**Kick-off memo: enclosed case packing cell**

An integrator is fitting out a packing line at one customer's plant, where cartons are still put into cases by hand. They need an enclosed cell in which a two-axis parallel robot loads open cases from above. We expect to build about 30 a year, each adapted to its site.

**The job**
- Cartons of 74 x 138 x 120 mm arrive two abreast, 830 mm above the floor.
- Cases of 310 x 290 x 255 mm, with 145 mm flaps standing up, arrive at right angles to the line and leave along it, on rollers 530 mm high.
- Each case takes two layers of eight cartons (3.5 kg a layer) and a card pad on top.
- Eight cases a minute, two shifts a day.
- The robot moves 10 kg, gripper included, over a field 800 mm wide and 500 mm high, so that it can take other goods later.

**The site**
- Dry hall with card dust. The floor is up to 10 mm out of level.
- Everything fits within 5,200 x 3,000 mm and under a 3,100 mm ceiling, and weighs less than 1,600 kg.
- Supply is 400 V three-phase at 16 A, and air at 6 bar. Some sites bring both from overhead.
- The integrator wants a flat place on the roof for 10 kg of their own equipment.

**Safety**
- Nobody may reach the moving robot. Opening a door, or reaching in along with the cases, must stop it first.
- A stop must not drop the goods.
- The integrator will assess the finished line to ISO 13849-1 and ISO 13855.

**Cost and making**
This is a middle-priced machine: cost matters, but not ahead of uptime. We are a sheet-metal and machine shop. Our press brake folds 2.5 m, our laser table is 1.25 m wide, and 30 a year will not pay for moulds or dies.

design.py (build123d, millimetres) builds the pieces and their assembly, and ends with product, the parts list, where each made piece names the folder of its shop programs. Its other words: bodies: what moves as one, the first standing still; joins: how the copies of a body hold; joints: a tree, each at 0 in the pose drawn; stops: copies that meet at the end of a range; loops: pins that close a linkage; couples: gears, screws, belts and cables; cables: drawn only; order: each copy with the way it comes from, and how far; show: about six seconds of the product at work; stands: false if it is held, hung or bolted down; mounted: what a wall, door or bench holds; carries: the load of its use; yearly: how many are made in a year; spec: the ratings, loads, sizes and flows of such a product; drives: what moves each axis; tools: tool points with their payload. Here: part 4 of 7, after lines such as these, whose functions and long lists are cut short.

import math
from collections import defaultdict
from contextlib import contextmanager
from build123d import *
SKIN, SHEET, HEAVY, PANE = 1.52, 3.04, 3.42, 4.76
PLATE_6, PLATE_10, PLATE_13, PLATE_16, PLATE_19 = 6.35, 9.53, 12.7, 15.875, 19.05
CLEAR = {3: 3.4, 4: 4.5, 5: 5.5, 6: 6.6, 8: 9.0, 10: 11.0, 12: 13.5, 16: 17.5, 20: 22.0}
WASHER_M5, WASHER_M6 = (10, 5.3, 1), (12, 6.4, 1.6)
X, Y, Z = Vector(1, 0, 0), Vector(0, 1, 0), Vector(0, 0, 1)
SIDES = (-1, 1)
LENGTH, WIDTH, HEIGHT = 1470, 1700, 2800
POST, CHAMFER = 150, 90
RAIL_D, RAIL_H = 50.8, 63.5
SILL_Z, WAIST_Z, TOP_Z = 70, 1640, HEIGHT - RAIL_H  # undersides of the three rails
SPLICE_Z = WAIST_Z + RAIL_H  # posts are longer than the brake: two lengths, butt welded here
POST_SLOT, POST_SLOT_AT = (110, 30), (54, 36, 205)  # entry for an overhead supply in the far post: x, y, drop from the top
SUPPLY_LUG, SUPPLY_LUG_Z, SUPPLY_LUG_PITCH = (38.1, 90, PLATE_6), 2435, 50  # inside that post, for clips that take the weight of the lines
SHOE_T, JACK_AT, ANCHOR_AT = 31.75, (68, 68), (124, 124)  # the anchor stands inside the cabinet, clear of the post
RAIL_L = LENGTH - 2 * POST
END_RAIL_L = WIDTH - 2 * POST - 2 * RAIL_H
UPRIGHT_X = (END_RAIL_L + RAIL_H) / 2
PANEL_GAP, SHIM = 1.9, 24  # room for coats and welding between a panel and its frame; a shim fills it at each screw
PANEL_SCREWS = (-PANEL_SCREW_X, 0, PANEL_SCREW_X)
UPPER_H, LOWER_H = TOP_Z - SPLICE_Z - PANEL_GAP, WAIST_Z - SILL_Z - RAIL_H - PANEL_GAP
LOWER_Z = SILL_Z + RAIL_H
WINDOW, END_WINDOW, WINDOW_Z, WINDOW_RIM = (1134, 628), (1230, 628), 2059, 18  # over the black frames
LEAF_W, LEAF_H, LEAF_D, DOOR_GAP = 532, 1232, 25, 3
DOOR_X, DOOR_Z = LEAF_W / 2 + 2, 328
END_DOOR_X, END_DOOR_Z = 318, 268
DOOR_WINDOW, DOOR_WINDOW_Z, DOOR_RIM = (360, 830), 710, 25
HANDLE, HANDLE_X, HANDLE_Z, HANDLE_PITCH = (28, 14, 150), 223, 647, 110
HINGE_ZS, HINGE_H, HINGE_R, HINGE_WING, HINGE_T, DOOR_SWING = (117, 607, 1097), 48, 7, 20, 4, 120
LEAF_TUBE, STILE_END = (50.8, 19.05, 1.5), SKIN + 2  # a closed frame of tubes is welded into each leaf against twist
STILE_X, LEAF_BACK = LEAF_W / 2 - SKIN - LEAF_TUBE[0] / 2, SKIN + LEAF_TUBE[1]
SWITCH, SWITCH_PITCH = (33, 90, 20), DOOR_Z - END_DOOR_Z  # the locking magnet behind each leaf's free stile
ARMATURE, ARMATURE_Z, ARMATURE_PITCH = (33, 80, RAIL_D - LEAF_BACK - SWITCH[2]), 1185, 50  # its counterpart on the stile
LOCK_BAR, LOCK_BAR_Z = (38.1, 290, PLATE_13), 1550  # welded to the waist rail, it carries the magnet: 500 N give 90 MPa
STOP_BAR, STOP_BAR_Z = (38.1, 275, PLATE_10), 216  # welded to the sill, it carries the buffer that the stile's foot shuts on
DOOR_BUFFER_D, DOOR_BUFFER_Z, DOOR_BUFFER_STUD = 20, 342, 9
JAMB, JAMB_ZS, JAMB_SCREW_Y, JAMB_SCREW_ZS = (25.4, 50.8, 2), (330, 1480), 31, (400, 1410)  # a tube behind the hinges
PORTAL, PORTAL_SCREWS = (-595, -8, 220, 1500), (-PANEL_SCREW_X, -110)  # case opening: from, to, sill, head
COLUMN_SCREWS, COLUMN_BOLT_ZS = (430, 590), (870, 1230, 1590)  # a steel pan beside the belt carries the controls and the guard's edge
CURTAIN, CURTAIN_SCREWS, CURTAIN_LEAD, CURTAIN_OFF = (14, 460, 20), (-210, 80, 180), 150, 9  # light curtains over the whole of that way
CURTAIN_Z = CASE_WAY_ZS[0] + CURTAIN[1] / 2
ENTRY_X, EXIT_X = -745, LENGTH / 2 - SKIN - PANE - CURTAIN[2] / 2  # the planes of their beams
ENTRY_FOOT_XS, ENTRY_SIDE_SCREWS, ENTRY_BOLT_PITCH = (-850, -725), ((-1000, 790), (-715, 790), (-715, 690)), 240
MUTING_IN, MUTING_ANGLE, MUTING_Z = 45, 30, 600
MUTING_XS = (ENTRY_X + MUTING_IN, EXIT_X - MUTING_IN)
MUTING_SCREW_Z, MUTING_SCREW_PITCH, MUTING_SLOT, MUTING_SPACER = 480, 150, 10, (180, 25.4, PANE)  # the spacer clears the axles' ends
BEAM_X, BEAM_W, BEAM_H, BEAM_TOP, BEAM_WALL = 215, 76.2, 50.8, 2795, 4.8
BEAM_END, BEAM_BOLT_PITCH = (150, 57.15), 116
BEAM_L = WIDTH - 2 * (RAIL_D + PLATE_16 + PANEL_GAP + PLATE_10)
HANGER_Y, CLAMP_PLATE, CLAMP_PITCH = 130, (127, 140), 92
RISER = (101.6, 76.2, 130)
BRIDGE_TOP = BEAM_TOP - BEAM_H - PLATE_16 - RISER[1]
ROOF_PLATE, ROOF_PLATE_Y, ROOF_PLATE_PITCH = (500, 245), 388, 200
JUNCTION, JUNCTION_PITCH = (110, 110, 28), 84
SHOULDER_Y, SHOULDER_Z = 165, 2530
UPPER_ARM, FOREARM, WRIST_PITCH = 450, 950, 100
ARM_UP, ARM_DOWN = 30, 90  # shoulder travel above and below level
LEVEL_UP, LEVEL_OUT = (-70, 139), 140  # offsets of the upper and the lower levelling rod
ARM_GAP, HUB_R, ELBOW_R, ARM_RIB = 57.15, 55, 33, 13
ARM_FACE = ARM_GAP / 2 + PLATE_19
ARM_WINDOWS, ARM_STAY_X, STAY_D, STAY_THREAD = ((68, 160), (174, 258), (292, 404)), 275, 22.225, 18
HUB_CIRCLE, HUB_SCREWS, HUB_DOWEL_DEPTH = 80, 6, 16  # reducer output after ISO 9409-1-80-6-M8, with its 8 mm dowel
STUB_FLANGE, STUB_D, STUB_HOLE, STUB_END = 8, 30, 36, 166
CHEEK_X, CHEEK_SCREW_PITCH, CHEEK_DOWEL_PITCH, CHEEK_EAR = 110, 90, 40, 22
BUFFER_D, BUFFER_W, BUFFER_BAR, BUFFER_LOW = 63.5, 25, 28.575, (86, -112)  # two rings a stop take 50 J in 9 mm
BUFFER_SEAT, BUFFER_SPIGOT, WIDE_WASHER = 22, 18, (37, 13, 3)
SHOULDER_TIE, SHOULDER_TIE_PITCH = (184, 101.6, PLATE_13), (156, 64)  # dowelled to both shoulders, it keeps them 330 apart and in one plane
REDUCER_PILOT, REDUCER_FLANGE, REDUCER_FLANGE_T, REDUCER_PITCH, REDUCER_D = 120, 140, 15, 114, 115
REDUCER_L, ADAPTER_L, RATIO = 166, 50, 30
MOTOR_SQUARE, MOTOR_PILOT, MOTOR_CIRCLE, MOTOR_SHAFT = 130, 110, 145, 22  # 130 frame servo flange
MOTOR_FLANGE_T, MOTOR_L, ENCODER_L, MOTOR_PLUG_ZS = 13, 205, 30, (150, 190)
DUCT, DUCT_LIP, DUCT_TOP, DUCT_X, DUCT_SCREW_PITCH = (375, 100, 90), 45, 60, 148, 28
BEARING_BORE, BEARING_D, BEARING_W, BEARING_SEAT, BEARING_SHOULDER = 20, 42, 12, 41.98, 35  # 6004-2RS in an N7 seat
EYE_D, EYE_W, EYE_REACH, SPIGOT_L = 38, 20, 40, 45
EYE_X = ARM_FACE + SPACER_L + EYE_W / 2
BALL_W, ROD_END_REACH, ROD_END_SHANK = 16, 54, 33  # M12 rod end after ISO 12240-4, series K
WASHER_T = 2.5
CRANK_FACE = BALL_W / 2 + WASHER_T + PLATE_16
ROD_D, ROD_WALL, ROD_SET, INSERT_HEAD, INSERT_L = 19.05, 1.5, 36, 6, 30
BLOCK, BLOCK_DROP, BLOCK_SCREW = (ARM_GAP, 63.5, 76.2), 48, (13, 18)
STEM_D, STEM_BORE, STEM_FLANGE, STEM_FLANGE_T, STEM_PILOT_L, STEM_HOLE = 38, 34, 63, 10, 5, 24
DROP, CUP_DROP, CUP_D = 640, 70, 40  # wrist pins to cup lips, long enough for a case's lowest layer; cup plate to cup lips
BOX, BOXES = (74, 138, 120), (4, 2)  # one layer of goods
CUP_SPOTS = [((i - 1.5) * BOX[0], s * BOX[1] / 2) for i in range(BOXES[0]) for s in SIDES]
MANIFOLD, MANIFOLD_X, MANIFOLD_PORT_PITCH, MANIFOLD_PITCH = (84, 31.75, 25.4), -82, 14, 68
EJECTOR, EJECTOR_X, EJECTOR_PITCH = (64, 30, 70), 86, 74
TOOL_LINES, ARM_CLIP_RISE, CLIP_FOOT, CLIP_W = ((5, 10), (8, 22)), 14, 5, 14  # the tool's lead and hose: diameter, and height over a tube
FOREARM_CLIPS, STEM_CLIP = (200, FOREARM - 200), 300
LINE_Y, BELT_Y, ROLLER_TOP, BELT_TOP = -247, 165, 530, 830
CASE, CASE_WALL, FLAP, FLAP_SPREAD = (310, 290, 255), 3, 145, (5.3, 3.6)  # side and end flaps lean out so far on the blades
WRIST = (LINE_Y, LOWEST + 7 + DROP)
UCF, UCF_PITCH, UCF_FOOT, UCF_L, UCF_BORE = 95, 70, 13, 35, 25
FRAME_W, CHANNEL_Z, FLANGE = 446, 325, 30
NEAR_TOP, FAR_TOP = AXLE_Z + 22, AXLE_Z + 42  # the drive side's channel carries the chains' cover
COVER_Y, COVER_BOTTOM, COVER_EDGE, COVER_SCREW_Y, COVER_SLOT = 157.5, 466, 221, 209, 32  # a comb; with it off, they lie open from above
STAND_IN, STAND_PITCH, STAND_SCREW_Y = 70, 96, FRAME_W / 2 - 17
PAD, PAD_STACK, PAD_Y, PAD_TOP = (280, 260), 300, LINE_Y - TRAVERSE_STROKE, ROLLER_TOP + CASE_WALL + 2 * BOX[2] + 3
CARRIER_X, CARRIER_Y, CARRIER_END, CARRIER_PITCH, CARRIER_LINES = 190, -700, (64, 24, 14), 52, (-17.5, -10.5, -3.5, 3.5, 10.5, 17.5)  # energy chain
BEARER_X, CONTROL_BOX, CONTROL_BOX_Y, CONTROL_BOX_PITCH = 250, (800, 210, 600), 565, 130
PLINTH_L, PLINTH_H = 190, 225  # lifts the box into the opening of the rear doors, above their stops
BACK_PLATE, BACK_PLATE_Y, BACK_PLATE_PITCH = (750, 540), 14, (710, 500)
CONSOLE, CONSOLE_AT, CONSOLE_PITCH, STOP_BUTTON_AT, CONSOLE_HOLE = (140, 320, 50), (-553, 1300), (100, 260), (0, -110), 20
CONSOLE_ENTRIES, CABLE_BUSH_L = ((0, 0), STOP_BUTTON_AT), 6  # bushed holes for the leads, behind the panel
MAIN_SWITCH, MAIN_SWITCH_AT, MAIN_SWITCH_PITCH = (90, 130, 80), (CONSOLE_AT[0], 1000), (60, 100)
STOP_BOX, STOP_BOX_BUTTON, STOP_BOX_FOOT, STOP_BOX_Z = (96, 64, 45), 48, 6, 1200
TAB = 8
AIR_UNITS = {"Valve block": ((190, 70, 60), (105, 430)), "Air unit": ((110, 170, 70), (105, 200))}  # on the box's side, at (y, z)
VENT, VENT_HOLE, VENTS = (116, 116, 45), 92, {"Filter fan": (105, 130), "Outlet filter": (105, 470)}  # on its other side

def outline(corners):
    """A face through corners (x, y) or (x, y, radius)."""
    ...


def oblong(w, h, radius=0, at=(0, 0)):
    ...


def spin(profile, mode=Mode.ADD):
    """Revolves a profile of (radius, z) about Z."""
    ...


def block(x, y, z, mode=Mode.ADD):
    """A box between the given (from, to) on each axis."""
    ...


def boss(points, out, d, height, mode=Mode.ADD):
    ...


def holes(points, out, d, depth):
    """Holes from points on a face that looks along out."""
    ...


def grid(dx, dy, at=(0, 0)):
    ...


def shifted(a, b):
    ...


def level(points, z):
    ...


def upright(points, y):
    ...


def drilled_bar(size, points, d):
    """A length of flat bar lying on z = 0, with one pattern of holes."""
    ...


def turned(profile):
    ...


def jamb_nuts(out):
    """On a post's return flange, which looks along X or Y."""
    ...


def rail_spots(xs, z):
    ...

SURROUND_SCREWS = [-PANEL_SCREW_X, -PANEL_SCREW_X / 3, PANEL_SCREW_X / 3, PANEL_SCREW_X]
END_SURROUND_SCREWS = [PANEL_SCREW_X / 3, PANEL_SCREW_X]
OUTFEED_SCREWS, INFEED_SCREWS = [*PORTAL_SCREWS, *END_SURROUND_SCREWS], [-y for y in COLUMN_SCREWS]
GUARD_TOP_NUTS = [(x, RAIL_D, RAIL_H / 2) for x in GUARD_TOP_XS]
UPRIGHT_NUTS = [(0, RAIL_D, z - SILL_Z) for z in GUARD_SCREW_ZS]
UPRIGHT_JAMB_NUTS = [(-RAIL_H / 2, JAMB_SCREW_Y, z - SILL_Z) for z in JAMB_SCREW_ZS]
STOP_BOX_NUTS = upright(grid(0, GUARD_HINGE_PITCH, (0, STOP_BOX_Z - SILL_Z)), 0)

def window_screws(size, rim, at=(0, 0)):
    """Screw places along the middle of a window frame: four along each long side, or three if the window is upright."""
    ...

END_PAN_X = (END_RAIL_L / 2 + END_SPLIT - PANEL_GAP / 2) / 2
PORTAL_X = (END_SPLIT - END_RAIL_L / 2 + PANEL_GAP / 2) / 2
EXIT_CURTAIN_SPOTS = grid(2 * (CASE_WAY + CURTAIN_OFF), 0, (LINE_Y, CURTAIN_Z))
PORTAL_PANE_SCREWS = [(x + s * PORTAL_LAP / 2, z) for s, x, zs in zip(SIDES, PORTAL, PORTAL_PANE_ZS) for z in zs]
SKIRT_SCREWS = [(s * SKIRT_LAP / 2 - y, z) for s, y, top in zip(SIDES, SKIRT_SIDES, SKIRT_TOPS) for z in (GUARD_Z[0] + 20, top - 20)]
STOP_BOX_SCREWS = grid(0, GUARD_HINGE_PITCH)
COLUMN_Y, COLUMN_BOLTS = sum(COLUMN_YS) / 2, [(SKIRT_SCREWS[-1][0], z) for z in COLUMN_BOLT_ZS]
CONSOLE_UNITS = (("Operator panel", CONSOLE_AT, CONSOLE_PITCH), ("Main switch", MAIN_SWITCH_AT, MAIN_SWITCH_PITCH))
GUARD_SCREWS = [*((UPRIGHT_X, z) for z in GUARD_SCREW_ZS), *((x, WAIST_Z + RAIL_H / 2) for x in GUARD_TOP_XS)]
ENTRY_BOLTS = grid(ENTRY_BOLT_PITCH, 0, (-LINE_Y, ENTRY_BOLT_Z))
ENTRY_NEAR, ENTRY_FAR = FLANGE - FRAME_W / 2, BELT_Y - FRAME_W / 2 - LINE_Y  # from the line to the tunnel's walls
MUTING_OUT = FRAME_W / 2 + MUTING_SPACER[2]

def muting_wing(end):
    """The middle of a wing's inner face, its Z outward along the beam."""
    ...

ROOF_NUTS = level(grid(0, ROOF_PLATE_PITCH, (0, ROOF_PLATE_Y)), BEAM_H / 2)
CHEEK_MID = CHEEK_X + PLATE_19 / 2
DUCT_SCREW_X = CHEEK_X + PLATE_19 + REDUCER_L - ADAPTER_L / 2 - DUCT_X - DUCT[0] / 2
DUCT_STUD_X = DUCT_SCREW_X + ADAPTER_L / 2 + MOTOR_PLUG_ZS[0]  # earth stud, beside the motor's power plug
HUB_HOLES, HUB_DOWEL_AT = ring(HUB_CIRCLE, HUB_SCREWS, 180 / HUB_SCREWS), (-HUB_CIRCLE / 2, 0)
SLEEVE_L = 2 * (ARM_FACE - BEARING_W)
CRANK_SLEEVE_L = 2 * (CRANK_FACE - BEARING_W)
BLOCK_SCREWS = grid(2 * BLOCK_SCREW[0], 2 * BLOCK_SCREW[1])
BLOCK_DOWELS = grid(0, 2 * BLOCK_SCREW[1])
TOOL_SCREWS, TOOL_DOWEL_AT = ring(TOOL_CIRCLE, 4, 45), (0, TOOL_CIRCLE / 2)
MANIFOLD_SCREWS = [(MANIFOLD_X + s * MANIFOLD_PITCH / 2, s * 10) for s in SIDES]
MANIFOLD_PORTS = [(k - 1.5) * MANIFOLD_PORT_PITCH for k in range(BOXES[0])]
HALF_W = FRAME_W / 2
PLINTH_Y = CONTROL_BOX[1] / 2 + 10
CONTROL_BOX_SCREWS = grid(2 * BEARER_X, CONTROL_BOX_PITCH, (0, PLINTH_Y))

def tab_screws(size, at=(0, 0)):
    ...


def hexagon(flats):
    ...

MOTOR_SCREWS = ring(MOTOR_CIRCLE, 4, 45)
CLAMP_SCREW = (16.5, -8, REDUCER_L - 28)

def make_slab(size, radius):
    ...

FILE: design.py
def make_module(size):
    """A unit with a mounting tab above and below it, and a row of terminals on its front."""
    width, height, depth = size
    with BuildPart() as part:
        extrude(oblong(min(width, 24), height + 4 * TAB, 3), 3)
        extrude(oblong(width, height, 3), depth - 10)
        block((5 - width / 2, width / 2 - 5), (height / 2 - 30, height / 2 - 10), (0, depth))
        holes(level(tab_screws(size), 3), Z, CLEAR[5], 3)
    return part.part


BOX_WALL, ENTRY, ENTRY_HOLES, ENTRY_PITCH = 1.5, (456, 54), 24, 18
ENTRY_Y = CONTROL_BOX[1] - 28
GLAND_AT = (345, ENTRY_Y, 0)


def air_unit_screws():
    return [(-CONTROL_BOX[0] / 2, y, z) for size, at in AIR_UNITS.values() for y, z in tab_screws(size, at)]


def vent_screws():
    return [(CONTROL_BOX[0] / 2, y, z) for at in VENTS.values() for y, z in tab_screws(VENT, at)]


def back_plate_screws(y):
    return upright(grid(*BACK_PLATE_PITCH, (0, CONTROL_BOX[2] / 2)), y)


def make_control_box():
    """Stands on z = 0 with its back on y = 0."""
    width, depth, height = CONTROL_BOX
    with BuildPart() as part:
        block((-width / 2, width / 2), (0, depth), (0, height))
        block((BOX_WALL - width / 2, width / 2 - BOX_WALL), (BOX_WALL, depth), (BOX_WALL, height - BOX_WALL), Mode.SUBTRACT)
        boss(back_plate_screws(0), Y, 14, BACK_PLATE_Y)
        holes(back_plate_screws(BACK_PLATE_Y), Y, 6, 12)
        boss(air_unit_screws(), X, 11, 10)
        holes(air_unit_screws(), -X, 5, 10)
        boss(vent_screws(), -X, 11, 10)
        holes(vent_screws(), X, 5, 10)
        for at in VENTS.values():
            extrude(Plane.YZ.offset(width / 2) * oblong(VENT_HOLE, VENT_HOLE, 0, at), -BOX_WALL, mode=Mode.SUBTRACT)
        boss([GLAND_AT], Z, 28, 9)
        holes([GLAND_AT], -Z, 20, 9)
        holes(level(CONTROL_BOX_SCREWS, 0), -Z, CLEAR[6], BOX_WALL)
        extrude(oblong(ENTRY[0] - 12, ENTRY[1] - 12, 3, (0, ENTRY_Y)), height, mode=Mode.SUBTRACT)
    return part.part


def make_control_box_lid():
    width, depth, height = CONTROL_BOX
    with BuildPart() as part:
        block((-width / 2, width / 2), (depth, depth + 2), (0, height))
    return part.part


def entry_spot(k):
    """The holes stand in two rows."""
    row, k = divmod(k, ENTRY_HOLES)
    return (k - (ENTRY_HOLES - 1) / 2) * ENTRY_PITCH, ENTRY_Y + (0.5 - row) * ENTRY_PITCH


def make_cable_entry():
    with BuildPart() as part:
        extrude(oblong(*ENTRY, 4, (0, ENTRY_Y)), 8)
        holes([(*entry_spot(k), 8) for k in range(2 * ENTRY_HOLES)], Z, 12, 8)  # membranes that grip each cable, drawn open
    return part.part


def make_operator_panel():
    with BuildPart() as part:
        extrude(oblong(*CONSOLE[:2], 8), CONSOLE[2])
        extrude(Plane.XY.offset(CONSOLE[2]) * oblong(112, 195, 2, (0, 45)), -2, mode=Mode.SUBTRACT)
        holes(level(grid(*CONSOLE_PITCH), 0), -Z, 6, 12)
        holes([(*STOP_BUTTON_AT, CONSOLE[2])], Z, 22, 24)
        holes([(*STOP_BUTTON_AT, 0)], -Z, 14, CONSOLE[2])
        holes(level(CONSOLE_ENTRIES, 0), -Z, CONSOLE_HOLE + 2, CABLE_BUSH_L)
    return part.part


def make_stop_box():
    with BuildPart() as part:
        extrude(oblong(*STOP_BOX[:2], 6, (STOP_BOX[1] / 2, 0)), STOP_BOX[2])
        holes(level(STOP_BOX_SCREWS, 0), -Z, CLEAR[5], STOP_BOX_FOOT)
        holes(level(STOP_BOX_SCREWS, STOP_BOX[2]), Z, 12, STOP_BOX[2] - STOP_BOX_FOOT)
        holes([(STOP_BOX_BUTTON, 0, STOP_BOX[2])], Z, 22, 24)
        holes([(STOP_BOX_BUTTON, 0, 0)], -Z, 14, STOP_BOX[2])
    return part.part


MAIN_SWITCH_GLANDS = [(s * 22, -MAIN_SWITCH[1] / 2, 64) for s in SIDES]


def make_main_switch():
    """Its handle, which takes a padlock, is drawn fixed."""
    depth = MAIN_SWITCH[2]
    with BuildPart() as part:
        add(make_slab(MAIN_SWITCH, 8))
        boss([(0, 0, depth)], Z, 64, 8)
        block((-7, 7), (-30, 30), (depth, depth + 30))
        holes([(7, 18, depth + 19)], X, 8, 14)
        boss(MAIN_SWITCH_GLANDS, -Y, 24, 22)
        holes(level(grid(*MAIN_SWITCH_PITCH), 0), -Z, 6, 12)
    return part.part


def make_carrier_end():
    """An end of the energy chain, which grips each line; the links between the two ends are left out."""
    with BuildPart() as part:
        add(drilled_bar(CARRIER_END, grid(CARRIER_PITCH, 0), CLEAR[5]))
        holes([(x, CARRIER_END[1] / 2, CARRIER_END[2] / 2) for x in CARRIER_LINES], Y, 6.2, CARRIER_END[1])
    return part.part


def make_cable_bush():
    """Its head lies on the sheet, z = 0."""
    bore, barrel = CONSOLE_HOLE / 2 - 2, CONSOLE_HOLE / 2 + 0.03
    return turned([(bore, -CABLE_BUSH_L), (barrel - 0.5, -CABLE_BUSH_L), (barrel, 1.5 - CABLE_BUSH_L), (barrel, 0), (barrel + 2, 0), (barrel + 2, 2), (bore, 2, 1)])


def make_edge_strip():
    """Its outer lip lies on the post, z = 0; the inner one, which folds back as it is pushed in, is left out."""
    def slot(more):
        return oblong(POST_SLOT[0] + more, POST_SLOT[1] + more, (POST_SLOT[1] + more) / 2)

    with BuildPart() as part:
        extrude(slot(12), 2)
        extrude(slot(0.06), -SHEET)
        extrude(Plane.XY.offset(-SHEET) * slot(-4), SHEET + 2, mode=Mode.SUBTRACT)
    return part.part


def make_cable_gland():
    with BuildPart() as part:
        spin([(0, -9), (10, -9), (10, 0), (11.5, 0), (11.5, 20), (8, 26), (0, 26)])
        extrude(hexagon(24), 5)
        Hole(12.2 / 2)
    return part.part


def make_mains_plug():
    return turned([(0, 0), (12, 0), (16, 25), (32, 45), (32, 95), (28, 95), (28, 130), (24, 130), (24, 97), (0, 97)])


def make_air_coupling():
    return turned([(0, 0), (9, 0), (9, 20), (13, 20), (13, 40), (6, 40), (6, 60), (0, 60)])


def make_stop_button():
    return turned([(0, -20), (11, -20), (11, 0), (15, 0), (15, 12), (9, 12), (9, 20), (20, 20), (20, 28), (12, 34), (0, 34)])


# ================================================================ cases and pads
def make_case(spread=(0, 0)):
    """The blades spread its side and end flaps."""
    length, width, height = CASE
    with BuildPart() as part:
        extrude(oblong(length, width), height)
        extrude(Plane.XY.offset(CASE_WALL) * oblong(length - 2 * CASE_WALL, width - 2 * CASE_WALL), height, mode=Mode.SUBTRACT)
        for k in range(4):
            along, out = (length, width)[k % 2], (width, length)[k % 2] / 2
            lean = FLAP * math.tan(math.radians(spread[k % 2]))
            section = outline([(out - CASE_WALL, height), (out, height), (out + lean, height + FLAP), (out + lean - CASE_WALL, height + FLAP)])
            extrude(Rot(0, 0, 90 * k) * (Plane.YZ * section), along / 2 - CASE_WALL - 1, both=True)
    return part.part


def make_pads(height):
    with BuildPart() as part:
        extrude(oblong(*PAD), height)
    return part.part


# ================================================================ places, joins and order of assembly
PLACES, BODIES = defaultdict(list), defaultdict(list, frame=[])
JOINS, JOINTS, STOPS, LOOPS, COUPLES, DRIVES, MOUNTED, ORDER = [], [], [], [], [], [], [], []
BENCHES, CHANNELS = [ORDER], []
FLIP, HALF_TURN = Rot(180, 0, 0), Rot(0, 0, 180)


def triple(vector):
    return [round(v, 4) + 0.0 for v in vector]


def point(place, *local):
    return triple((place * Pos(*local)).position)


def heading(place, way):
    return triple((place * Pos(way)).position - place.position)


def facing(place, points, out):
    """Places for screws and the like on points of a face that looks along out."""
    return [place * Plane(p, z_dir=out).location for p in points]


def copy(piece, place, body):
    PLACES[piece].append(place)
    name = f"{piece}-{len(PLACES[piece])}"
    BODIES[body].append(name)
    return name


def place_of(name):
    piece, _, count = name.rpartition("-")
    return PLACES[piece][int(count) - 1]


def fit(piece, places, way=Z, body="frame", travel=200, singly=False, then=None):
    """Adds copies, and the steps that bring them in from way, in the piece's own axes; then is a further move outward."""
    names, steps = [], defaultdict(list)
    for place in places if isinstance(places, list) else [places]:
        names.append(copy(piece, place, body))
        steps[tuple(heading(place, way)), singly and names[-1]].append(names[-1])
    for (way, _), put in steps.items():
        how = {"path": [triple(Vector(way) * travel), then]} if then else {"from": list(way), "travel": travel}
        BENCHES[-1].append({"put": put, **how})
    return names if isinstance(places, list) else names[0]


def fit_unit(parts, place, way=Z, travel=200):
    """Adds the parts (piece, body) or (piece, body, shift) of one bought unit in one step."""
    names = [copy(piece, place * Pos(*shift), body) if shift else copy(piece, place, body) for piece, body, *shift in parts]
    BENCHES[-1].append({"put": names, "from": heading(place, way), "travel": travel})
    return names


def screws(piece, place, points, out, body="frame", clear=5, then=None):
    length = piece.rpartition("x")[2]
    travel = int(length) + clear if length.isdigit() else 30
    return fit(piece, facing(place, points, out), Z, body, travel, True, then and heading(place, then))


def washers(place, points, out):
    """Spreads the load of M6 screws on plastics; gives the points for the screws."""
    fit("Washer M6", facing(place, points, out), travel=10, singly=True)
    return [Vector(p) + out * WASHER_M6[2] for p in points]


def through_bolts(piece, place, points, out, grip, clear=5):
    """M5 screws that pass grip, with a washer and a lock nut behind it."""
    screws(piece, place, points, out, clear=clear)
    for part, depth in (("Washer M5", grip), ("Lock nut M5", grip + WASHER_M5[2])):
        fit(part, facing(place, [Vector(p) - out * depth for p in points], -out), travel=10 + clear)


def shims(place, points, out, way):
    """They lie on a face that looks along out, and are pushed in from way."""
    fit("Panel shim", [place * Plane(p, way.cross(out), out).location for p in points], Y, travel=40)


def lay_round(piece, place):
    """A chain or belt is led round its wheels and closed there, by a link or a splice; it is listed as wound."""
    name = copy(piece, place, "frame")
    BENCHES[-1].append({"put": [name], "in_place": "wound"})
    return name


@contextmanager
def aside(name, way, travel=300):
    """What is fitted within is built on the bench, and goes in as one: from way, or by a list of moves from its place outward."""
    BENCHES.append([])
    yield
    steps = BENCHES.pop()
    how = {"path": [triple(move) for move in way]} if isinstance(way, tuple) else {"from": triple(way), "travel": travel}
    BENCHES[-1] += [{"group": name, "steps": steps}, {"put": ["@" + name], **how}]


def join(how, one, *others):
    JOINS.extend([one, other, how] for other in others)


def rivet_nuts(tube, d, points, out, singly=False):
    """Sets them in the wall of a tube or channel once it is coated; points are in its own axes."""
    if points:
        join("crimp", tube, *fit(f"Rivet nut M{d}", facing(place_of(tube), points, out), travel=20, singly=singly))


def fit_folded(piece, place, length, height):
    """The first piece of a channel's weldment, to which nuts and studs are added as they are needed."""
    CHANNELS.append((fit(piece, place), length, height, BENCHES[-1]))
    return CHANNELS[-1][0]


def channel_at(seat):
    for channel, length, height, steps in CHANNELS:
        x, y, z = (place_of(channel).inverse() * seat).position
        if 0 < x < length and abs(y) < FLANGE and -1 < z < height:
            return channel, steps
    raise ValueError(f"no channel at {seat.position}")


def weld_on(piece, seat):
    """Adds a nut or stud to the weldment of the channel that seat lies on."""
    channel, steps = channel_at(seat)
    BENCHES.append([])
    join("weld", channel, fit(piece, seat, travel=15))
    steps[1:1] = BENCHES.pop()


def bolt_on(piece, place, points, out, grip, **more):
    """Screws that pass grip and a channel's wall, into its weld nuts."""
    for seat in facing(place, [Vector(p) - out * (grip + HEAVY) for p in points], -out):
        weld_on("Weld nut " + piece.split()[-1].partition("x")[0], seat)
    screws(piece, place, points, out, **more)


def joint(name, kind, on, moves, at, axis, **more):
    JOINTS.append({"name": name, "type": kind, "on": on, "moves": moves, "at": triple(at), "axis": triple(axis), **more})


# ---------------------------------------------------------------- cabinet
# Each wall has its own axes: X along it, Y inward from its outer face.
FRONT, BACK = Pos(0, -WIDTH / 2), HALF_TURN * Pos(0, -WIDTH / 2)
OUTFEED, INFEED = Rot(0, 0, 90) * Pos(0, -LENGTH / 2), Rot(0, 0, -90) * Pos(0, -LENGTH / 2)
CORNERS = [FRONT * Pos(-LENGTH / 2), OUTFEED * Pos(-WIDTH / 2), BACK * Pos(-LENGTH / 2), INFEED * Pos(-WIDTH / 2)]
ON_WALL = Rot(90, 0, 0)  # stands a flat piece up, its thickness toward -Y
ACROSS = Rot(-90, 0, 0)  # lays a piece's Z along +Y
PAST_RAIL = 36 * Y
END_DOORS = [("end door", END_DOOR_X, END_DOOR_Z, 1)]  # name, middle, height of the lower edge, hand


def door_pair(name):
    return [(f"{name} left door", -DOOR_X, DOOR_Z, -1), (f"{name} right door", DOOR_X, DOOR_Z, 1)]


def lift(z):
    return Pos(0, 0, z)


def build_post(corner):
    base = fit("Post base", corner * lift(SILL_Z - PLATE_10))
    lower = fit("Lower post", corner * lift(SILL_Z))
    upper = fit("Cable post" if corner is CORNERS[-1] else "Upper post", corner * lift(SPLICE_Z))
    join("weld", lower, base, upper)
    join("weld", upper, fit("Post cap", corner * lift(HEIGHT - SHEET)))
    if corner is CORNERS[-1]:
        inside = corner * Plane((CHAMFER / 2, CHAMFER / 2, SUPPLY_LUG_Z), (X + Y).normalized(), (X - Y).normalized()).location
        join("weld", upper, fit("Supply lug", inside * Pos(SHEET + SUPPLY_LUG[0] / 2, 0, -SUPPLY_LUG[2] / 2), X, travel=60))
    return lower, upper


def build_end_frame(wall, left, right, second="Upright"):
    """Two uprights and three rails between the posts left and right."""
    uprights = [fit(piece, wall * Pos(s * UPRIGHT_X, 0, SILL_Z), -Y) for s, piece in zip(SIDES, ("Upright", second))]
    for tube, post in zip(uprights, (left, right)):
        join("weld", tube, *post)
    rails = [fit(piece, wall * lift(z), -Y) for piece, z in (("End rail", SILL_Z), ("End rail", WAIST_Z), ("End top rail", TOP_Z))]
    for name in rails:
        join("weld", name, *uprights)
    return uprights, rails


def build_side_frame(wall, left, right):
    rails = [fit(piece, wall * lift(z), -Y) for piece, z in (("Rail", SILL_Z), ("Rail", WAIST_Z), ("Top rail", TOP_Z))]
    for name, storey in zip(rails, (0, 0, 1)):
        join("weld", name, left[storey], right[storey])
    for s in SIDES:
        join("weld", rails[-1], fit("Beam pad", wall * Pos(s * BEAM_X, RAIL_D + PLATE_16, BEAM_TOP - BEAM_H / 2) * ON_WALL, -Z))
    return rails


def weld_door_bars(wall, rails, doors):
    """Behind each leaf's free stile, one stands on the sill and one hangs from the waist rail."""
    for _, middle, _, hand in doors:
        for rail_copy, piece, size, z in zip(rails, ("Stop bar", "Lock bar"), (STOP_BAR, LOCK_BAR), (STOP_BAR_Z, LOCK_BAR_Z)):
            join("weld", rail_copy, fit(piece, wall * Pos(middle - hand * STILE_X, RAIL_D + size[2], z) * ON_WALL, -Z, travel=50))


def set_rail_nuts(rails, sill, waist):
    """sill and waist: the screws of the lower panels; those of the band panel are the same on every wall."""
    for name, above, below in zip(rails, (sill, PANEL_SCREWS, ()), ((), waist, PANEL_SCREWS)):
        rivet_nuts(name, 6, rail_spots(above, RAIL_H), Z)
        rivet_nuts(name, 6, rail_spots(below, 0), -Z)


def build_foot(corner):
    base = SILL_Z - PLATE_10
    with aside(f"shoe {len(PLACES['Shoe']) + 1}", -Z, 100):
        MOUNTED.append(fit("Shoe", corner))
        fit("Jack stud", corner * Pos(*JACK_AT, 102))
        fit("Thin nut M20", corner * Pos(*JACK_AT, SHOE_T), travel=80)
        fit("Nut M20", corner * Pos(*JACK_AT, base) * FLIP, -Z, travel=70)
    fit("Nut M20", corner * Pos(*JACK_AT, SILL_Z), travel=40, then=heading(corner, 200 * (X + Y)))  # by the post's open side


def screw_panel(wall, top, bottom, z, height):
    screws("Button screw M6x12", wall, rail_spots(bottom, z + SKIN), Z, then=PAST_RAIL)
    shims(wall, rail_spots(top, z + height), Z, Y)
    screws("Button screw M6x16", wall, rail_spots(top, z + height - SKIN), -Z, then=PAST_RAIL)


def build_band(wall, panel, frame, glass, size):
    with aside(f"band {len(PLACES['Band panel']) + len(PLACES['End band panel']) + 1}", heading(wall, -Y)):
        fit(panel, wall * lift(SPLICE_Z), Y)
        fit(frame, wall * lift(WINDOW_Z) * ON_WALL)
        fit(glass, wall * Pos(0, SKIN + PANE, WINDOW_Z) * ON_WALL, -Z)
        screws("Button screw M5x12", wall, upright(window_screws(size, WINDOW_RIM, (0, WINDOW_Z)), SKIN + PANE), Y)
    screw_panel(wall, PANEL_SCREWS, PANEL_SCREWS, SPLICE_Z, UPPER_H)


def hang_leaf(name, door, hand, surround):
    """Welds three hinges to the surround and the leaf to them."""
    axis = door * Pos(hand * (LEAF_W + DOOR_GAP) / 2, -HINGE_R)
    hinges = [fit_unit([("Hinge pin half", "frame"), ("Hinge eye half", name)], axis * lift(z) * Rot(0, 90 + 90 * hand, 0), -Y) for z in HINGE_ZS]
    with aside(f"{name} leaf", heading(door, Y), 200):
        leaf, middle = fit("Left leaf" if hand < 0 else "Right leaf", door, Y, name), door * Pos(0, SKIN + LEAF_TUBE[1] / 2)
        stiles = [fit("Leaf stile", middle * Rot(0, 0, 90 - 90 * s) * Pos(STILE_X, 0, STILE_END), s * Y, name, 50) for s in SIDES]
        join("weld", leaf, *stiles)
        for s in SIDES:
            place = middle * lift(LEAF_H / 2 + s * (LEAF_H / 2 - STILE_END - LEAF_TUBE[0] / 2)) * Rot(0, 90, 0)
            join("weld", fit("Leaf rail", place, Y, name, 50), leaf, *stiles)
    for pin, eye in hinges:
        join("weld", pin, surround)
        join("weld", eye, leaf)
    # A hand swings it, and on its upright hinges it stays; shut, its switch's magnet locks it until the drives stand still
    joint(name, "hinge", "frame", name, axis.position, hand * Z, range=[0, DOOR_SWING])
    STOPS.append({"joint": name, "at": DOOR_SWING, "between": hinges[0][::-1]})


def dress_leaf(name, door, hand):
    fit("Door infill", door * Pos(0, -SKIN), -Y, name)
    fit("Door window frame", door * Pos(0, -SKIN, DOOR_WINDOW_Z) * ON_WALL, Z, name)
    fit("Door pane", door * Pos(0, SKIN + PANE, DOOR_WINDOW_Z) * ON_WALL, -Z, name)
    screws("Button screw M5x14", door, upright(window_screws(DOOR_WINDOW, DOOR_RIM, (0, DOOR_WINDOW_Z)), SKIN + PANE), Y, name)
    fit("Door handle", door * Pos(-hand * HANDLE_X, 0, HANDLE_Z) * ON_WALL, Z, name)
    screws("Button screw M5x30", door, upright(grid(0, HANDLE_PITCH, (-hand * HANDLE_X, HANDLE_Z)), LEAF_BACK), Y, name)
    armature = door * Pos(-hand * STILE_X, LEAF_BACK, ARMATURE_Z) * ACROSS
    fitted = fit("Door armature", armature, Z, name)
    screws("Button screw M5x30", armature, level(grid(0, ARMATURE_PITCH), -LEAF_BACK), -Z, name)
    return fitted


def fit_lock(wall, x, z):
    """The magnet and the buffer that a leaf with its lower edge at z shuts on."""
    place = wall * Pos(x, RAIL_D, z + ARMATURE_Z) * ON_WALL
    switch = fit("Door switch", place, travel=40)
    screws("Cap screw M6x25", place, level(grid(0, SWITCH_PITCH), -LOCK_BAR[2]), -Z)
    screws("Door buffer", wall, [(x, RAIL_D, DOOR_BUFFER_Z)], -Y)
    return switch


def build_doors(wall, piece, x, doors, top, bottom, post, way=None):
    """post: from the wall's middle to the frame beside the hinges."""
    flange = post - PANEL_GAP - SKIN
    switches = [fit_lock(wall, middle - hand * STILE_X, z) for _, middle, z, hand in doors]
    with aside(doors[0][0] + " panel", way or heading(wall, -Y)):
        surround = fit(piece, wall * Pos(x, 0, LOWER_Z), Y)
        for name, middle, z, hand in doors:
            join("weld", surround, fit("Jamb", wall * Pos(hand * (flange - JAMB[0] / 2), SKIN + JAMB[1] / 2, JAMB_ZS[0]), Y))
            hang_leaf(name, wall * Pos(middle, 0, z), hand, surround)
        armatures = [dress_leaf(name, wall * Pos(middle, 0, z), hand) for name, middle, z, hand in doors]
    screw_panel(wall, top, bottom, LOWER_Z, LOWER_H)
    for armature, switch, (name, _, _, hand) in zip(armatures, switches, doors):
        shims(wall, [(hand * post, JAMB_SCREW_Y, z) for z in JAMB_SCREW_ZS], -hand * X, Y)
        screws("Cap screw M6x40", wall, [(hand * (flange - JAMB[0]), JAMB_SCREW_Y, z) for z in JAMB_SCREW_ZS], -hand * X, then=PAST_RAIL)
        STOPS.append({"joint": name, "at": 0, "between": [armature, switch]})


def fit_curtain(place, wall):
    """A sender or receiver, screwed from behind through a wall of that thickness."""
    fit("Light curtain", place, travel=50)
    screws("Button screw M5x12", place, [(0, rise, -wall) for rise in CURTAIN_SCREWS], -Z)


def fit_stop_box(place, screw):
    fit("Stop box", place, travel=50)
    screws(screw, place, level(STOP_BOX_SCREWS, STOP_BOX_FOOT), Z)
    fit("Stop button", place * Pos(STOP_BOX_BUTTON, 0, STOP_BOX[2]), travel=30)


def build_cabinet():
    posts = [build_post(corner) for corner in CORNERS]
    sides = [build_side_frame(FRONT, posts[0], posts[1]), build_side_frame(BACK, posts[2], posts[3])]
    (_, door_upright), outfeed = build_end_frame(OUTFEED, posts[1], posts[2])
    (_, button_upright), infeed = build_end_frame(INFEED, posts[3], posts[0], "Button upright")
    for wall, rails, doors in ((FRONT, sides[0], door_pair("front")), (BACK, sides[1], door_pair("rear")), (OUTFEED, outfeed, END_DOORS)):
        weld_door_bars(wall, rails, doors)
    for s in SIDES:
        bearer = fit("Bearer", Pos(s * BEARER_X, 0, SILL_Z + RAIL_H / 2))
        join("weld", bearer, *[rails[0] for rails in sides])
        with aside(f"plinth {s + 2}", Z):
            place = Pos(s * BEARER_X, CONTROL_BOX_Y + PLINTH_Y, LOWER_Z) * Rot(0, 0, -90 * s) * Pos(-PLINTH_L / 2, HALF_W - STAND_SCREW_Y)
            join("weld", bearer, fit_folded("Plinth", place, PLINTH_L, PLINTH_H))
    join("weld", bearer, fit("Earth stud", Pos(BEARER_X, CONTROL_BOX_Y - 40, LOWER_Z)))
    for rails in sides:
        set_rail_nuts(rails, PANEL_SCREWS, SURROUND_SCREWS)
    set_rail_nuts(outfeed, OUTFEED_SCREWS, OUTFEED_SCREWS)
    set_rail_nuts(infeed, INFEED_SCREWS, INFEED_SCREWS)
    rivet_nuts(infeed[1], 6, GUARD_TOP_NUTS, Y)
    rivet_nuts(button_upright, 6, UPRIGHT_NUTS, Y)
    rivet_nuts(button_upright, 5, STOP_BOX_NUTS, -Y)
    rivet_nuts(door_upright, 6, UPRIGHT_JAMB_NUTS, -X)
    for (lower, _), out in zip(posts, (X, Y, X, Y)):
        rivet_nuts(lower, 6, jamb_nuts(out), out)
    slot = CORNERS[-1] * Plane((*POST_SLOT_AT[:2], HEIGHT - POST_SLOT_AT[2]), Z, -(X + Y)).location
    join("press", posts[-1][1], fit("Edge strip", slot, travel=30))
    for corner in CORNERS:
        build_foot(corner)
    fit("Case portal", OUTFEED * Pos(PORTAL_X, 0, LOWER_Z), -Y)
    screw_panel(OUTFEED, PORTAL_SCREWS, PORTAL_SCREWS, LOWER_Z, LOWER_H)


def fit_entry_tunnel():
    """Bolted to the roller line and to the belt's frame; sender and receiver stand on its two walls."""
    line = Pos(0, LINE_Y)
    with aside("entry tunnel", (-5 * Y, 480 * Z, -500 * X)):
        join("weld", fit("Entry hood", line), fit("Entry side", line * Pos(0, ENTRY_FAR) * ON_WALL, -Z, travel=50))
        for y, out in ((ENTRY_NEAR, Y), (ENTRY_FAR - SHEET, -Y)):
            fit_curtain(line * Plane((ENTRY_X, y, CURTAIN_Z), Z.cross(out), out).location, SHEET)
    bolt_on("Button screw M6x12", line, [(x, -COVER_SCREW_Y, NEAR_TOP + SHEET) for x in ENTRY_FOOT_XS], Z, SHEET)
    bolt_on("Button screw M6x12", line, upright(ENTRY_SIDE_SCREWS, ENTRY_FAR - SHEET), -Y, SHEET, clear=30, then=-350 * X)


def fit_muting_beams(x):
    """Two senders on one side of the line and two receivers on the other; their beams cross over its middle, at x."""
    for side in SIDES:
        face = outward(Pos(x, LINE_Y), side)
        bracket = face * Pos(0, MUTING_OUT, MUTING_Z)
        if x > 0:  # it comes down inside the portal's edge
            way = (8 * side * Y, 200 * Z, -100 * side * Y, 250 * X)
        else:
            way = (60 * side * Y, -150 * side * Z, 250 * X)[:2 + (side < 0)]
        fit("Muting spacer", face * Pos(0, HALF_W, MUTING_SCREW_Z) * ACROSS, travel=8, then=triple(way[1] if x > 0 else way[0]))
        with aside(f"muting bracket {len(PLACES['Muting bracket']) + 1}", way):
            fit("Muting bracket", bracket)
            for end in SIDES:
                fit_photocell(bracket * muting_wing(end).location * lift(SHEET), SHEET, "Muting cell")
        bolt_on("Button screw M6x16", face, upright(grid(MUTING_SCREW_PITCH, 0, (0, MUTING_SCREW_Z)), MUTING_OUT + SHEET), Y, MUTING_SPACER[2] + SHEET)


def fit_infeed_guard():
    sheet, column = INFEED * Pos(0, RAIL_D + PANE) * ON_WALL, INFEED * Pos(0, RAIL_D) * HALF_TURN
    pan_copy = fit("Control column", column * Pos(COLUMN_Y, 0, LOWER_Z), Y, travel=70)
    screw_panel(column, COLUMN_SCREWS, COLUMN_SCREWS, LOWER_Z, LOWER_H)
    join("press", pan_copy, *fit("Cable bush", facing(sheet * Pos(*CONSOLE_AT), level(CONSOLE_ENTRIES, PANE), -Z), travel=30))
    for piece, at, pitch in CONSOLE_UNITS:
        fit(piece, sheet * Pos(*at, PANE + SKIN))
        screws("Button screw M6x12", sheet, level(grid(*pitch, at), PANE), -Z)
    fit("Stop button", sheet * Pos(*shifted(CONSOLE_AT, STOP_BUTTON_AT), PANE + SKIN + CONSOLE[2]), travel=30)
    fit_stop_box(INFEED * Pos(UPRIGHT_X, 0, STOP_BOX_Z) * ON_WALL * HALF_TURN, "Button screw M5x16")
    fit("Infeed guard", sheet, -Z, travel=30, then=triple(900 * Z))
    screws("Button screw M6x20", sheet, washers(sheet, level(GUARD_SCREWS, 0), -Z), -Z)
    for spots, steel in ((COLUMN_BOLTS, SKIN), (ENTRY_BOLTS, SHEET)):
        through_bolts("Button screw M5x16", sheet, level(spots, PANE + steel), Z, PANE + steel, 50)
    with aside("skirt", (25 * X, 100 * Y, 125 * X, 400 * Y)):
        fit("Infeed skirt", sheet * lift(-PANE))
    for spots, steel in ((SKIRT_SCREWS[:2], 0), (SKIRT_SCREWS[2:], SKIN)):
        through_bolts("Button screw M5x20", sheet, level(spots, PANE + steel), Z, 2 * PANE + steel)


def fit_portal_pane():
    sheet = OUTFEED * Pos(0, SKIN + PANE) * ON_WALL
    with aside("portal pane", -X, 100):
        fit("Portal pane", sheet)
        for x, y in EXIT_CURTAIN_SPOTS:
            fit_curtain(sheet * Plane((x, y, 0), -X, -Z).location, PANE)
    through_bolts("Button screw M5x16", sheet, level(PORTAL_PANE_SCREWS, PANE + SKIN), Z, PANE + SKIN, 50)


def close_cabinet():
    fit_entry_tunnel()
    for x in MUTING_XS:
        fit_muting_beams(x)
    fit_portal_pane()
    fit_infeed_guard()
    for wall, name in ((FRONT, "front"), (BACK, "rear")):
        build_band(wall, "Band panel", "Window frame", "Pane", WINDOW)
        build_doors(wall, "Door surround", 0, door_pair(name), SURROUND_SCREWS, PANEL_SCREWS, RAIL_L / 2)
    for wall in (OUTFEED, INFEED):
        build_band(wall, "End band panel", "End window frame", "End pane", END_WINDOW)
    build_doors(OUTFEED, "End surround", END_PAN_X, END_DOORS, END_SURROUND_SCREWS, END_SURROUND_SCREWS, END_RAIL_L / 2, (55 * X, 900 * Y))


# ---------------------------------------------------------------- robot
def linkage(at, angle=0, x=0):
    """A place in the plane of the linkage: at is (y, z), and the piece's Z lies along +X."""
    return Plane.YZ.location * Pos(*at, x) * Rot(0, 0, angle)


def bearing_of(a, b):
    return math.degrees(math.atan2(b[1] - a[1], b[0] - a[0]))


def arm_pose(side, wrist):
    """Shoulder, elbow and wrist pin of the front (-1) or rear (1) arm, and its angle below level."""
    shoulder, pin = (side * SHOULDER_Y, SHOULDER_Z), (wrist[0] + side * WRIST_PITCH / 2, wrist[1])
    reach = math.dist(shoulder, pin)
    spread = math.acos((UPPER_ARM ** 2 + reach ** 2 - FOREARM ** 2) / (2 * UPPER_ARM * reach))
    below = math.atan2(shoulder[1] - pin[1], side * (pin[0] - shoulder[0])) - spread
    elbow = shifted(shoulder, (side * UPPER_ARM * math.cos(below), -UPPER_ARM * math.sin(below)))
    return shoulder, elbow, pin, math.degrees(below)


ARMS = {"front": -1, "rear": 1}
POSE = {name: arm_pose(side, WRIST) for name, side in ARMS.items()}
ANCHOR, CRANK_TOP = (shifted(p, LEVEL_UP) for p in POSE["front"][:2])
CRANK_OUT, PLATFORM_OUT = (shifted(p, (-LEVEL_OUT, 0)) for p in POSE["front"][1:3])
TOOL = Pos(0, WRIST[0], WRIST[1] - DROP + CUP_DROP)  # underside of the cup plate


def both_sides(place, x):
    """The two places x to either side of the linkage's plane, each with its Z outward."""
    return [place * lift(x), place * FLIP * lift(x)]


def build_roof():
    for s in SIDES:
        beam = Pos(s * BEAM_X, 0, BEAM_TOP - BEAM_H / 2)
        ends = [beam * Rot(0, 0, turn) * Pos(0, -BEAM_L / 2) * ON_WALL for turn in (0, 180)]
        with aside(f"beam {s + 2}", Z):
            tube = fit("Roof beam", beam)
            join("weld", tube, *fit("Beam end", ends))
            rivet_nuts(tube, 6, ROOF_NUTS, Z)
        for end in ends:
            fit("Beam shim", end * lift(PLATE_10), Y, travel=70)
            fit("Washer M12", facing(end, level(grid(BEAM_BOLT_PITCH, 0), 0), -Z), travel=20)
            screws("Cap screw M12x25", end, level(grid(BEAM_BOLT_PITCH, 0), -WASHER_T), -Z)
    plate = Pos(0, ROOF_PLATE_Y, BEAM_TOP)
    fit("Roof plate", plate)
    screws("Button screw M6x16", plate, level(grid(2 * BEAM_X, ROOF_PLATE_PITCH), PANE), Z)


def press_bearings(places, plates, outer_body, inner_bodies):
    """One 6004 into each seat; places lie on the plates' outer faces."""
    for place, plate, inner_body in zip(places, plates, inner_bodies):
        outer, _ = fit_unit([("Bearing outer ring", outer_body), ("Bearing inner ring", inner_body)], place * lift(-BEARING_W), travel=30)
        join("press", outer, plate)


def fit_drum(place, way, body):
    """A hub drum, with a dowel in each face."""
    with aside(f"drum {len(PLACES['Hub drum']) + 1}", heading(place, way), 200):
        drum = fit("Hub drum", place, Z, body)
        dowels = [face * Pos(*HUB_DOWEL_AT, -HUB_DOWEL_DEPTH) for face in both_sides(place * lift(ARM_GAP / 2), ARM_GAP / 2)]
        join("press", drum, *fit("Dowel 8x24", dowels, Z, body, 30))


def build_upper_arm(name):
    shoulder, elbow, _, _ = POSE[name]
    arm, body = linkage(shoulder, bearing_of(shoulder, elbow)), f"{name} arm"
    right, left = both_sides(arm, ARM_GAP / 2)
    plates = [fit("Arm plate", right, Z, body)]
    fit_drum(arm * lift(-ARM_GAP / 2), -Z, body)
    fit("Arm stay", arm * Pos(ARM_STAY_X, 0, -ARM_GAP / 2), -Z, body)
    plates.append(fit("Arm plate", left, Z, body))
    screws("Cap screw M8x35", right, [(ARM_STAY_X, 0, PLATE_19)], Z, body)
    if name == "front":
        screws("Cap screw M8x35", left, [(ARM_STAY_X, 0, PLATE_19)], Z, body)
        fit("Crank ring", both_sides(arm * Pos(UPPER_ARM), CRANK_FACE), Z, "front forearm", 60)
    else:
        fit("Arm clip", left * Pos(ARM_STAY_X, 0, PLATE_19), Z, body)
        screws("Cap screw M8x40", left, [(ARM_STAY_X, 0, PLATE_19 + CLIP_FOOT)], Z, body)
        fit("Pivot sleeve", arm * Pos(UPPER_ARM, 0, -SLEEVE_L / 2), Z, "rear forearm", 100)
    press_bearings([side * Pos(UPPER_ARM, 0, PLATE_19) for side in (right, left)], plates, body, [f"{name} forearm"] * 2)
    fit_drum(arm * lift(ARM_FACE), Z, body)
    return arm


def fit_buffer(piece, place, rings):
    """A pin or an anchor, about the linkage's plane, with so many rings."""
    with aside(f"buffer {len(PLACES['Buffer ring']) + 1}", -X, 300):
        pin = fit(piece, place)
        for side in both_sides(place, (ARM_GAP + PLATE_19 - BUFFER_W) / 2)[:rings]:
            join("glue", pin, fit("Buffer ring", side, travel=120))


def fasten_buffer(piece, place, travel=30):
    """On the outside of the cheek that place's Z looks to."""
    fit("Wide washer M12", place * lift(CHEEK_X + PLATE_19), travel=30)
    fit(piece, place * lift(CHEEK_X + PLATE_19 + WIDE_WASHER[2]), travel=travel)

def build_shoulder(name):
    side, (shoulder, elbow, _, below) = ARMS[name], POSE[name]
    body, rotor = f"{name} arm", f"{name} rotor"
    bridge = Pos(0, side * HANGER_Y, BRIDGE_TOP - PLATE_16)
    axis = linkage(shoulder)
    arm = linkage(shoulder, bearing_of(shoulder, elbow))
    turned_over = Rot(0, 180, 0) * lift(-PLATE_19) if side > 0 else Pos()
    buffers = [axis * Pos(-side * y, z) for y, z in (BUFFER_LOW, LEVEL_UP)]
    anchor = buffers.pop() if name == "front" else None
    with aside(f"{name} shoulder", -Z, 100):
        bar = fit("Bridge", bridge)
        for s in SIDES:
            riser = fit("Hanger riser", bridge * Pos(s * BEAM_X, RISER[2] / 2, PLATE_16 + RISER[1] / 2) * ON_WALL, Y)
            join("weld", riser, bar, fit("Hanger plate", bridge * Pos(s * BEAM_X, 0, PLATE_16 + RISER[1])))
        with aside(f"{name} drive", -Z, 60):
            cheeks = [axis * lift(CHEEK_X) * turned_over, axis * lift(-CHEEK_X - PLATE_19) * turned_over]
            drive_cheek = fit("Drive cheek", cheeks[0])
            face = axis * lift(CHEEK_X + PLATE_19)
            names = [copy("Reducer housing", face, "frame"), copy("Reducer output", arm * lift(CHEEK_X + PLATE_19), body), copy("Reducer input", face, rotor)]
            BENCHES[-1].append({"put": names, "from": triple(X), "travel": 60})
            screws("Cap screw M10x30", face, level(grid(REDUCER_PITCH, REDUCER_PITCH), REDUCER_FLANGE_T), Z)
            motor = fit_unit([("Servo housing", "frame"), ("Servo shaft", rotor)], face * lift(REDUCER_L))
            join("clamp", names[2], motor[1])
            fit("Cap screw M6x20", facing(face, [CLAMP_SCREW], -Y), Z, rotor, 100)
            screws("Cap screw M8x30", face, level(MOTOR_SCREWS, REDUCER_L + MOTOR_FLANGE_T), Z)
            for place in buffers:
                fit_buffer("Buffer pin", place, 2)
                fasten_buffer("Cap screw M12x25", place)
            with aside(f"{name} upper arm", -X, 40):
                build_upper_arm(name)
            stub = fit("Stub shaft", arm * FLIP * lift(ARM_FACE), Z, body)
            screws("Cap screw M8x180", arm * FLIP, level(HUB_HOLES, ARM_FACE + STUB_FLANGE), Z, body)
            if name == "front":
                fit_buffer("Level anchor", anchor, 1)
                fasten_buffer("Bolt M12x280", anchor, 290)
                with aside("upper rod", -X, 180):
                    build_level_rod("upper rod", "Upper rod", ANCHOR, CRANK_TOP, ("frame", "crank"))
                fit_buffer("Level anchor", anchor * FLIP, 1)
            support_cheek = fit("Support cheek", cheeks[1], side * Z, travel=120)
            for place in buffers:
                fasten_buffer("Cap screw M12x25", place * FLIP)
            if name == "front":
                fasten_buffer("Lock nut M12", anchor * FLIP)
            outer = axis * FLIP * lift(CHEEK_X + PLATE_19)
            join("clamp", fit_unit([("Flange bearing", "frame"), ("Bearing insert", body)], outer)[1], stub)
            screws("Bolt M10x30", outer, level(grid(UCF_PITCH, UCF_PITCH), UCF_FOOT), Z)
            for cheek, s in ((drive_cheek, 1), (support_cheek, -1)):
                join("press", cheek, *fit("Dowel 8x24", [bridge * Pos(x, y, -11) for x, y in grid(0, CHEEK_DOWEL_PITCH, (s * CHEEK_MID, 0))], travel=20))
        screws("Cap screw M10x30", bridge, level(grid(2 * CHEEK_MID, CHEEK_SCREW_PITCH), PLATE_16), Z)
        fit("Junction box", bridge * lift(PLATE_16))
        screws("Cap screw M5x30", bridge, level(grid(JUNCTION_PITCH, 0), PLATE_16 + JUNCTION[2] - 8), Z)
        duct = Pos(DUCT_X + DUCT[0] / 2, side * (SHOULDER_Y + MOTOR_SQUARE / 2), SHOULDER_Z + DUCT_TOP) * Rot(0, 0, 90 - 90 * side)
        with aside(f"{name} duct", heading(duct, Y), 200):
            stud = duct * Pos(side * DUCT_STUD_X, DUCT[1] / 2, -SKIN) * FLIP
            join("weld", fit(f"{name.capitalize()} duct", duct), fit("Earth stud", stud, travel=20))
        screws("Button screw M6x12", duct, upright(grid(DUCT_SCREW_PITCH, 0, (side * DUCT_SCREW_X, -DUCT_TOP)), SKIN), Y)
    for s in SIDES:
        clamp = Pos(s * BEAM_X, side * HANGER_Y, BEAM_TOP)
        fit("Clamp plate", clamp)
        screws("Bolt M12x80", clamp, level(grid(CLAMP_PITCH, CLAMP_PITCH), PLATE_16), Z)
    # Each shoulder has this range. The controller keeps the cups within 800 x 500; the safety relay reads both encoders and stops them outside it
    joint(f"{name} shoulder", "hinge", "frame", body, axis.position, -side * X, range=[round(-ARM_UP - below, 1), round(ARM_DOWN - below, 1)])
    joint(rotor, "hinge", "frame", rotor, face.position, -side * X)
    COUPLES.append({"follows": rotor, "drive": f"{name} shoulder", "ratio": RATIO, "between": [names[2], names[1]], "unit": True})
    DRIVES.append({"joint": f"{name} shoulder", "by": motor, "rated": 130, "peak": 250, "speed": 300, "brake": True})


def tie_shoulders():
    """The clamps on the beams are drawn tight only after this."""
    for face, piece in zip(both_sides(linkage((0, SHOULDER_Z)), CHEEK_X + PLATE_19), ("Drive cheek", "Support cheek")):
        for k, (y, z) in enumerate(grid(SHOULDER_TIE_PITCH[0], 0), 1):
            join("press", f"{piece}-{k}", fit("Dowel 8x24", face * Pos(y, z, -12), travel=20))
        fit("Shoulder tie", face, travel=20, then=triple(-200 * Z))
        screws("Cap screw M10x30", face, level(grid(*SHOULDER_TIE_PITCH), SHOULDER_TIE[2]), Z)


def build_crank():
    elbow = linkage(POSE["front"][1])
    sides = both_sides(elbow, CRANK_FACE - PLATE_16)
    plates = [fit(piece, side, Z, "crank") for piece, side in zip(("Right crank", "Left crank"), sides)]
    fit("Crank sleeve", elbow * lift(-CRANK_SLEEVE_L / 2), Z, "front forearm")
    press_bearings([side * lift(PLATE_16) for side in sides], plates, "crank", ["front forearm"] * 2)


def build_level_rod(name, piece, start, end, bodies):
    """A bonded tube with a rod end and a lock nut at each end; bodies carry the two balls."""
    length, angle = math.dist(start, end), bearing_of(start, end)
    ends = [linkage(start, angle), linkage(end, angle + 180)]
    along = Rot(0, 90, 0)
    tube = fit(piece, ends[0] * Pos(ROD_SET + INSERT_HEAD) * along, Z, name)
    for end_place, body in zip(ends, bodies):
        join("glue", tube, fit("Rod insert", end_place * Pos(ROD_SET + INSERT_HEAD) * along * FLIP, Z, name, 50))
        with aside(f"{name} {body} end", heading(end_place, -X), 40):
            fit_unit([("Rod end", name), ("Rod end ball", body)], end_place)
            fit("Thin nut M12", end_place * Pos(ROD_SET) * along * FLIP, -Z, name, 40)


def build_platform():
    middle = linkage(WRIST)
    sides = both_sides(middle, ARM_GAP / 2)
    face = Pos(0, WRIST[0], WRIST[1] - BLOCK_DROP)
    core = fit("Platform block", face, Z, "platform")
    join("press", core, fit("Dowel 6x16", face * Pos(*TOOL_DOWEL_AT, -8), -Z, "platform", 20))
    for name, s in ARMS.items():
        fit("Pivot sleeve", middle * Pos(s * WRIST_PITCH / 2, 0, -SLEEVE_L / 2), Z, f"{name} forearm")
    for side in sides:
        join("press", core, *fit("Dowel 8x24", [side * Pos(y, z, -12) for y, z in BLOCK_DOWELS], Z, "platform", 20))
        plate = fit("Platform plate", side, Z, "platform")
        screws("Cap screw M6x30", side, level(BLOCK_SCREWS, PLATE_19), Z, "platform")
        press_bearings([side * Pos(y, 0, PLATE_19) for y, _ in grid(WRIST_PITCH, 0)], [plate] * 2, "platform", ["front forearm", "rear forearm"])


def build_forearm(name):
    _, elbow, wrist, _ = POSE[name]
    body, angle = f"{name} forearm", bearing_of(elbow, wrist)
    pins = [linkage(elbow, angle), linkage(wrist, angle + 180)]
    for pin in pins:
        fit("Pivot pin", pin, Z, body, 220)
        fit("Pivot spacer", both_sides(pin, ARM_FACE), Z, body, 70)
    for s in SIDES:
        eyes = [pin * lift(s * EYE_X) * Rot(0, 90, 0) for pin in pins]
        with aside(f"{name} forearm {s + 2}", s * X, 550):
            tube = fit("Forearm tube", eyes[0] * lift(EYE_REACH), Z, body)
            if name == "rear" and s < 0:
                join("clamp", tube, *[fit("Forearm clip", eyes[0] * lift(along), -Z, body, along) for along in FOREARM_CLIPS[::-1]])
            join("glue", tube, *fit("Forearm end", eyes, -Z, body, 60))
    for pin in pins:
        fit("Washer M16", both_sides(pin, EYE_X + EYE_W / 2), Z, body, 40)
        fit("Lock nut M16", both_sides(pin, EYE_X + EYE_W / 2 + 3), Z, body, 40)
    # Elbows, wrists and rods follow the shoulders, so no range is listed: the elbows open from 50 to 145 degrees
    joint(f"{name} elbow", "hinge", f"{name} arm", body, pins[0].position, X)


def bolt_ball(at, half, spacer, bolt, body):
    fit(spacer, both_sides(linkage(at), BALL_W / 2), -X, body, 60)
    fit(bolt, linkage(at, 0, half), Z, body, 120)
    fit("Lock nut M12", linkage(at) * FLIP * lift(half), Z, body, 30)


def fit_cups(plate, spots, body):
    for x, y in spots:
        with aside(f"cup {len(PLACES['Cup']) + 1}", -Z, 45):
            fit_unit([("Cup stem", body), ("Cup", body, 0, 0, -CUP_DROP)], plate * Pos(x, y))
    fit("Thin nut M12", [plate * Pos(x, y, PLATE_10) for x, y in spots], Z, body, 35)


def build_tool():
    top, body = TOOL * lift(PLATE_10), "platform"
    face = Pos(0, WRIST[0], WRIST[1] - BLOCK_DROP) * Rot(0, 180, 0)
    with aside("tool", -Z, 30):
        plate = fit("Cup plate", TOOL, Z, body)
        join("press", plate, fit("Dowel 6x16", TOOL * Pos(*TOOL_DOWEL_AT, 1), Z, body, 20))
        with aside("stem", Z, 30):
            tube = fit("Stem tube", top * lift(STEM_FLANGE_T), Z, body)
            join("clamp", tube, fit("Stem clip", top * lift(STEM_CLIP) * Rot(0, 0, 90), Z, body, 300))
            join("glue", tube, *fit("Stem flange", [top, face], -Z, body, 60))
        screws("Cap screw M6x20", top, level(TOOL_SCREWS, STEM_FLANGE_T), Z, body)
        fit_cups(TOOL, CUP_SPOTS, body)
        manifold = top * Pos(MANIFOLD_X)
        with aside("manifold", Z, 100):
            fit("Manifold", manifold, Z, body)
            screws("Set screw M8x8", manifold, [(-MANIFOLD[0] / 2, 0, MANIFOLD[2] / 2)], -X, body)
            for s in SIDES:
                screws("Air fitting", manifold, [(x, s * MANIFOLD[1] / 2, MANIFOLD[2] / 2) for x in MANIFOLD_PORTS], s * Y, body)
            screws("Feed fitting", manifold, [(0, 0, MANIFOLD[2])], Z, body)
        screws("Cap screw M5x35", top, level(MANIFOLD_SCREWS, MANIFOLD[2]), Z, body)
        fit("Ejector", top * Pos(EJECTOR_X), Z, body)
        screws("Button screw M5x12", top, level(grid(EJECTOR_PITCH, 0, (EJECTOR_X, 0)), 4), Z, body)
    screws("Cap screw M6x20", face, level(TOOL_SCREWS, STEM_FLANGE_T), Z, body)
    fit("Layer of boxes", TOOL * lift(-CUP_DROP - BOX[2]), -Z, body)  # it hangs on the cups by vacuum and is let go in the case


def build_robot():
    """Every screw of the robot that has no lock nut goes in with threadlocker; the hub's screws are of class 12.9."""
    build_roof()
    for name in ARMS:
        build_shoulder(name)
    tie_shoulders()
    _, elbow, wrist, _ = POSE["front"]
    with aside("crank", -Y, 150):
        build_crank()
    with aside("platform", (480 * Z, -450 * X)):
        build_platform()
        build_tool()
    for name in ARMS:
        build_forearm(name)
    bolt_ball(CRANK_TOP, CRANK_FACE, "Washer M12", "Bolt M12x70", "crank")
    with aside("lower rod", (-80 * Y, -450 * X)):
        build_level_rod("lower rod", "Lower rod", CRANK_OUT, PLATFORM_OUT, ("crank", "platform"))
    bolt_ball(CRANK_OUT, CRANK_FACE, "Washer M12", "Bolt M12x70", "crank")
    bolt_ball(PLATFORM_OUT, ARM_FACE, "Ball spacer", "Bolt M12x120", "platform")
    joint("front wrist", "hinge", "front forearm", "platform", (0, *wrist), X)
    joint("crank", "hinge", "front forearm", "crank", (0, *elbow), X)
    joint("upper rod", "hinge", "frame", "upper rod", (0, *ANCHOR), X)
    joint("lower rod", "hinge", "crank", "lower rod", (0, *CRANK_OUT), X)
    for bodies, at in ((["rear forearm", "platform"], POSE["rear"][2]), (["upper rod", "crank"], CRANK_TOP), (["lower rod", "platform"], PLATFORM_OUT)):
        LOOPS.append({"between": bodies, "at": triple((0, *at)), "axis": triple(X)})
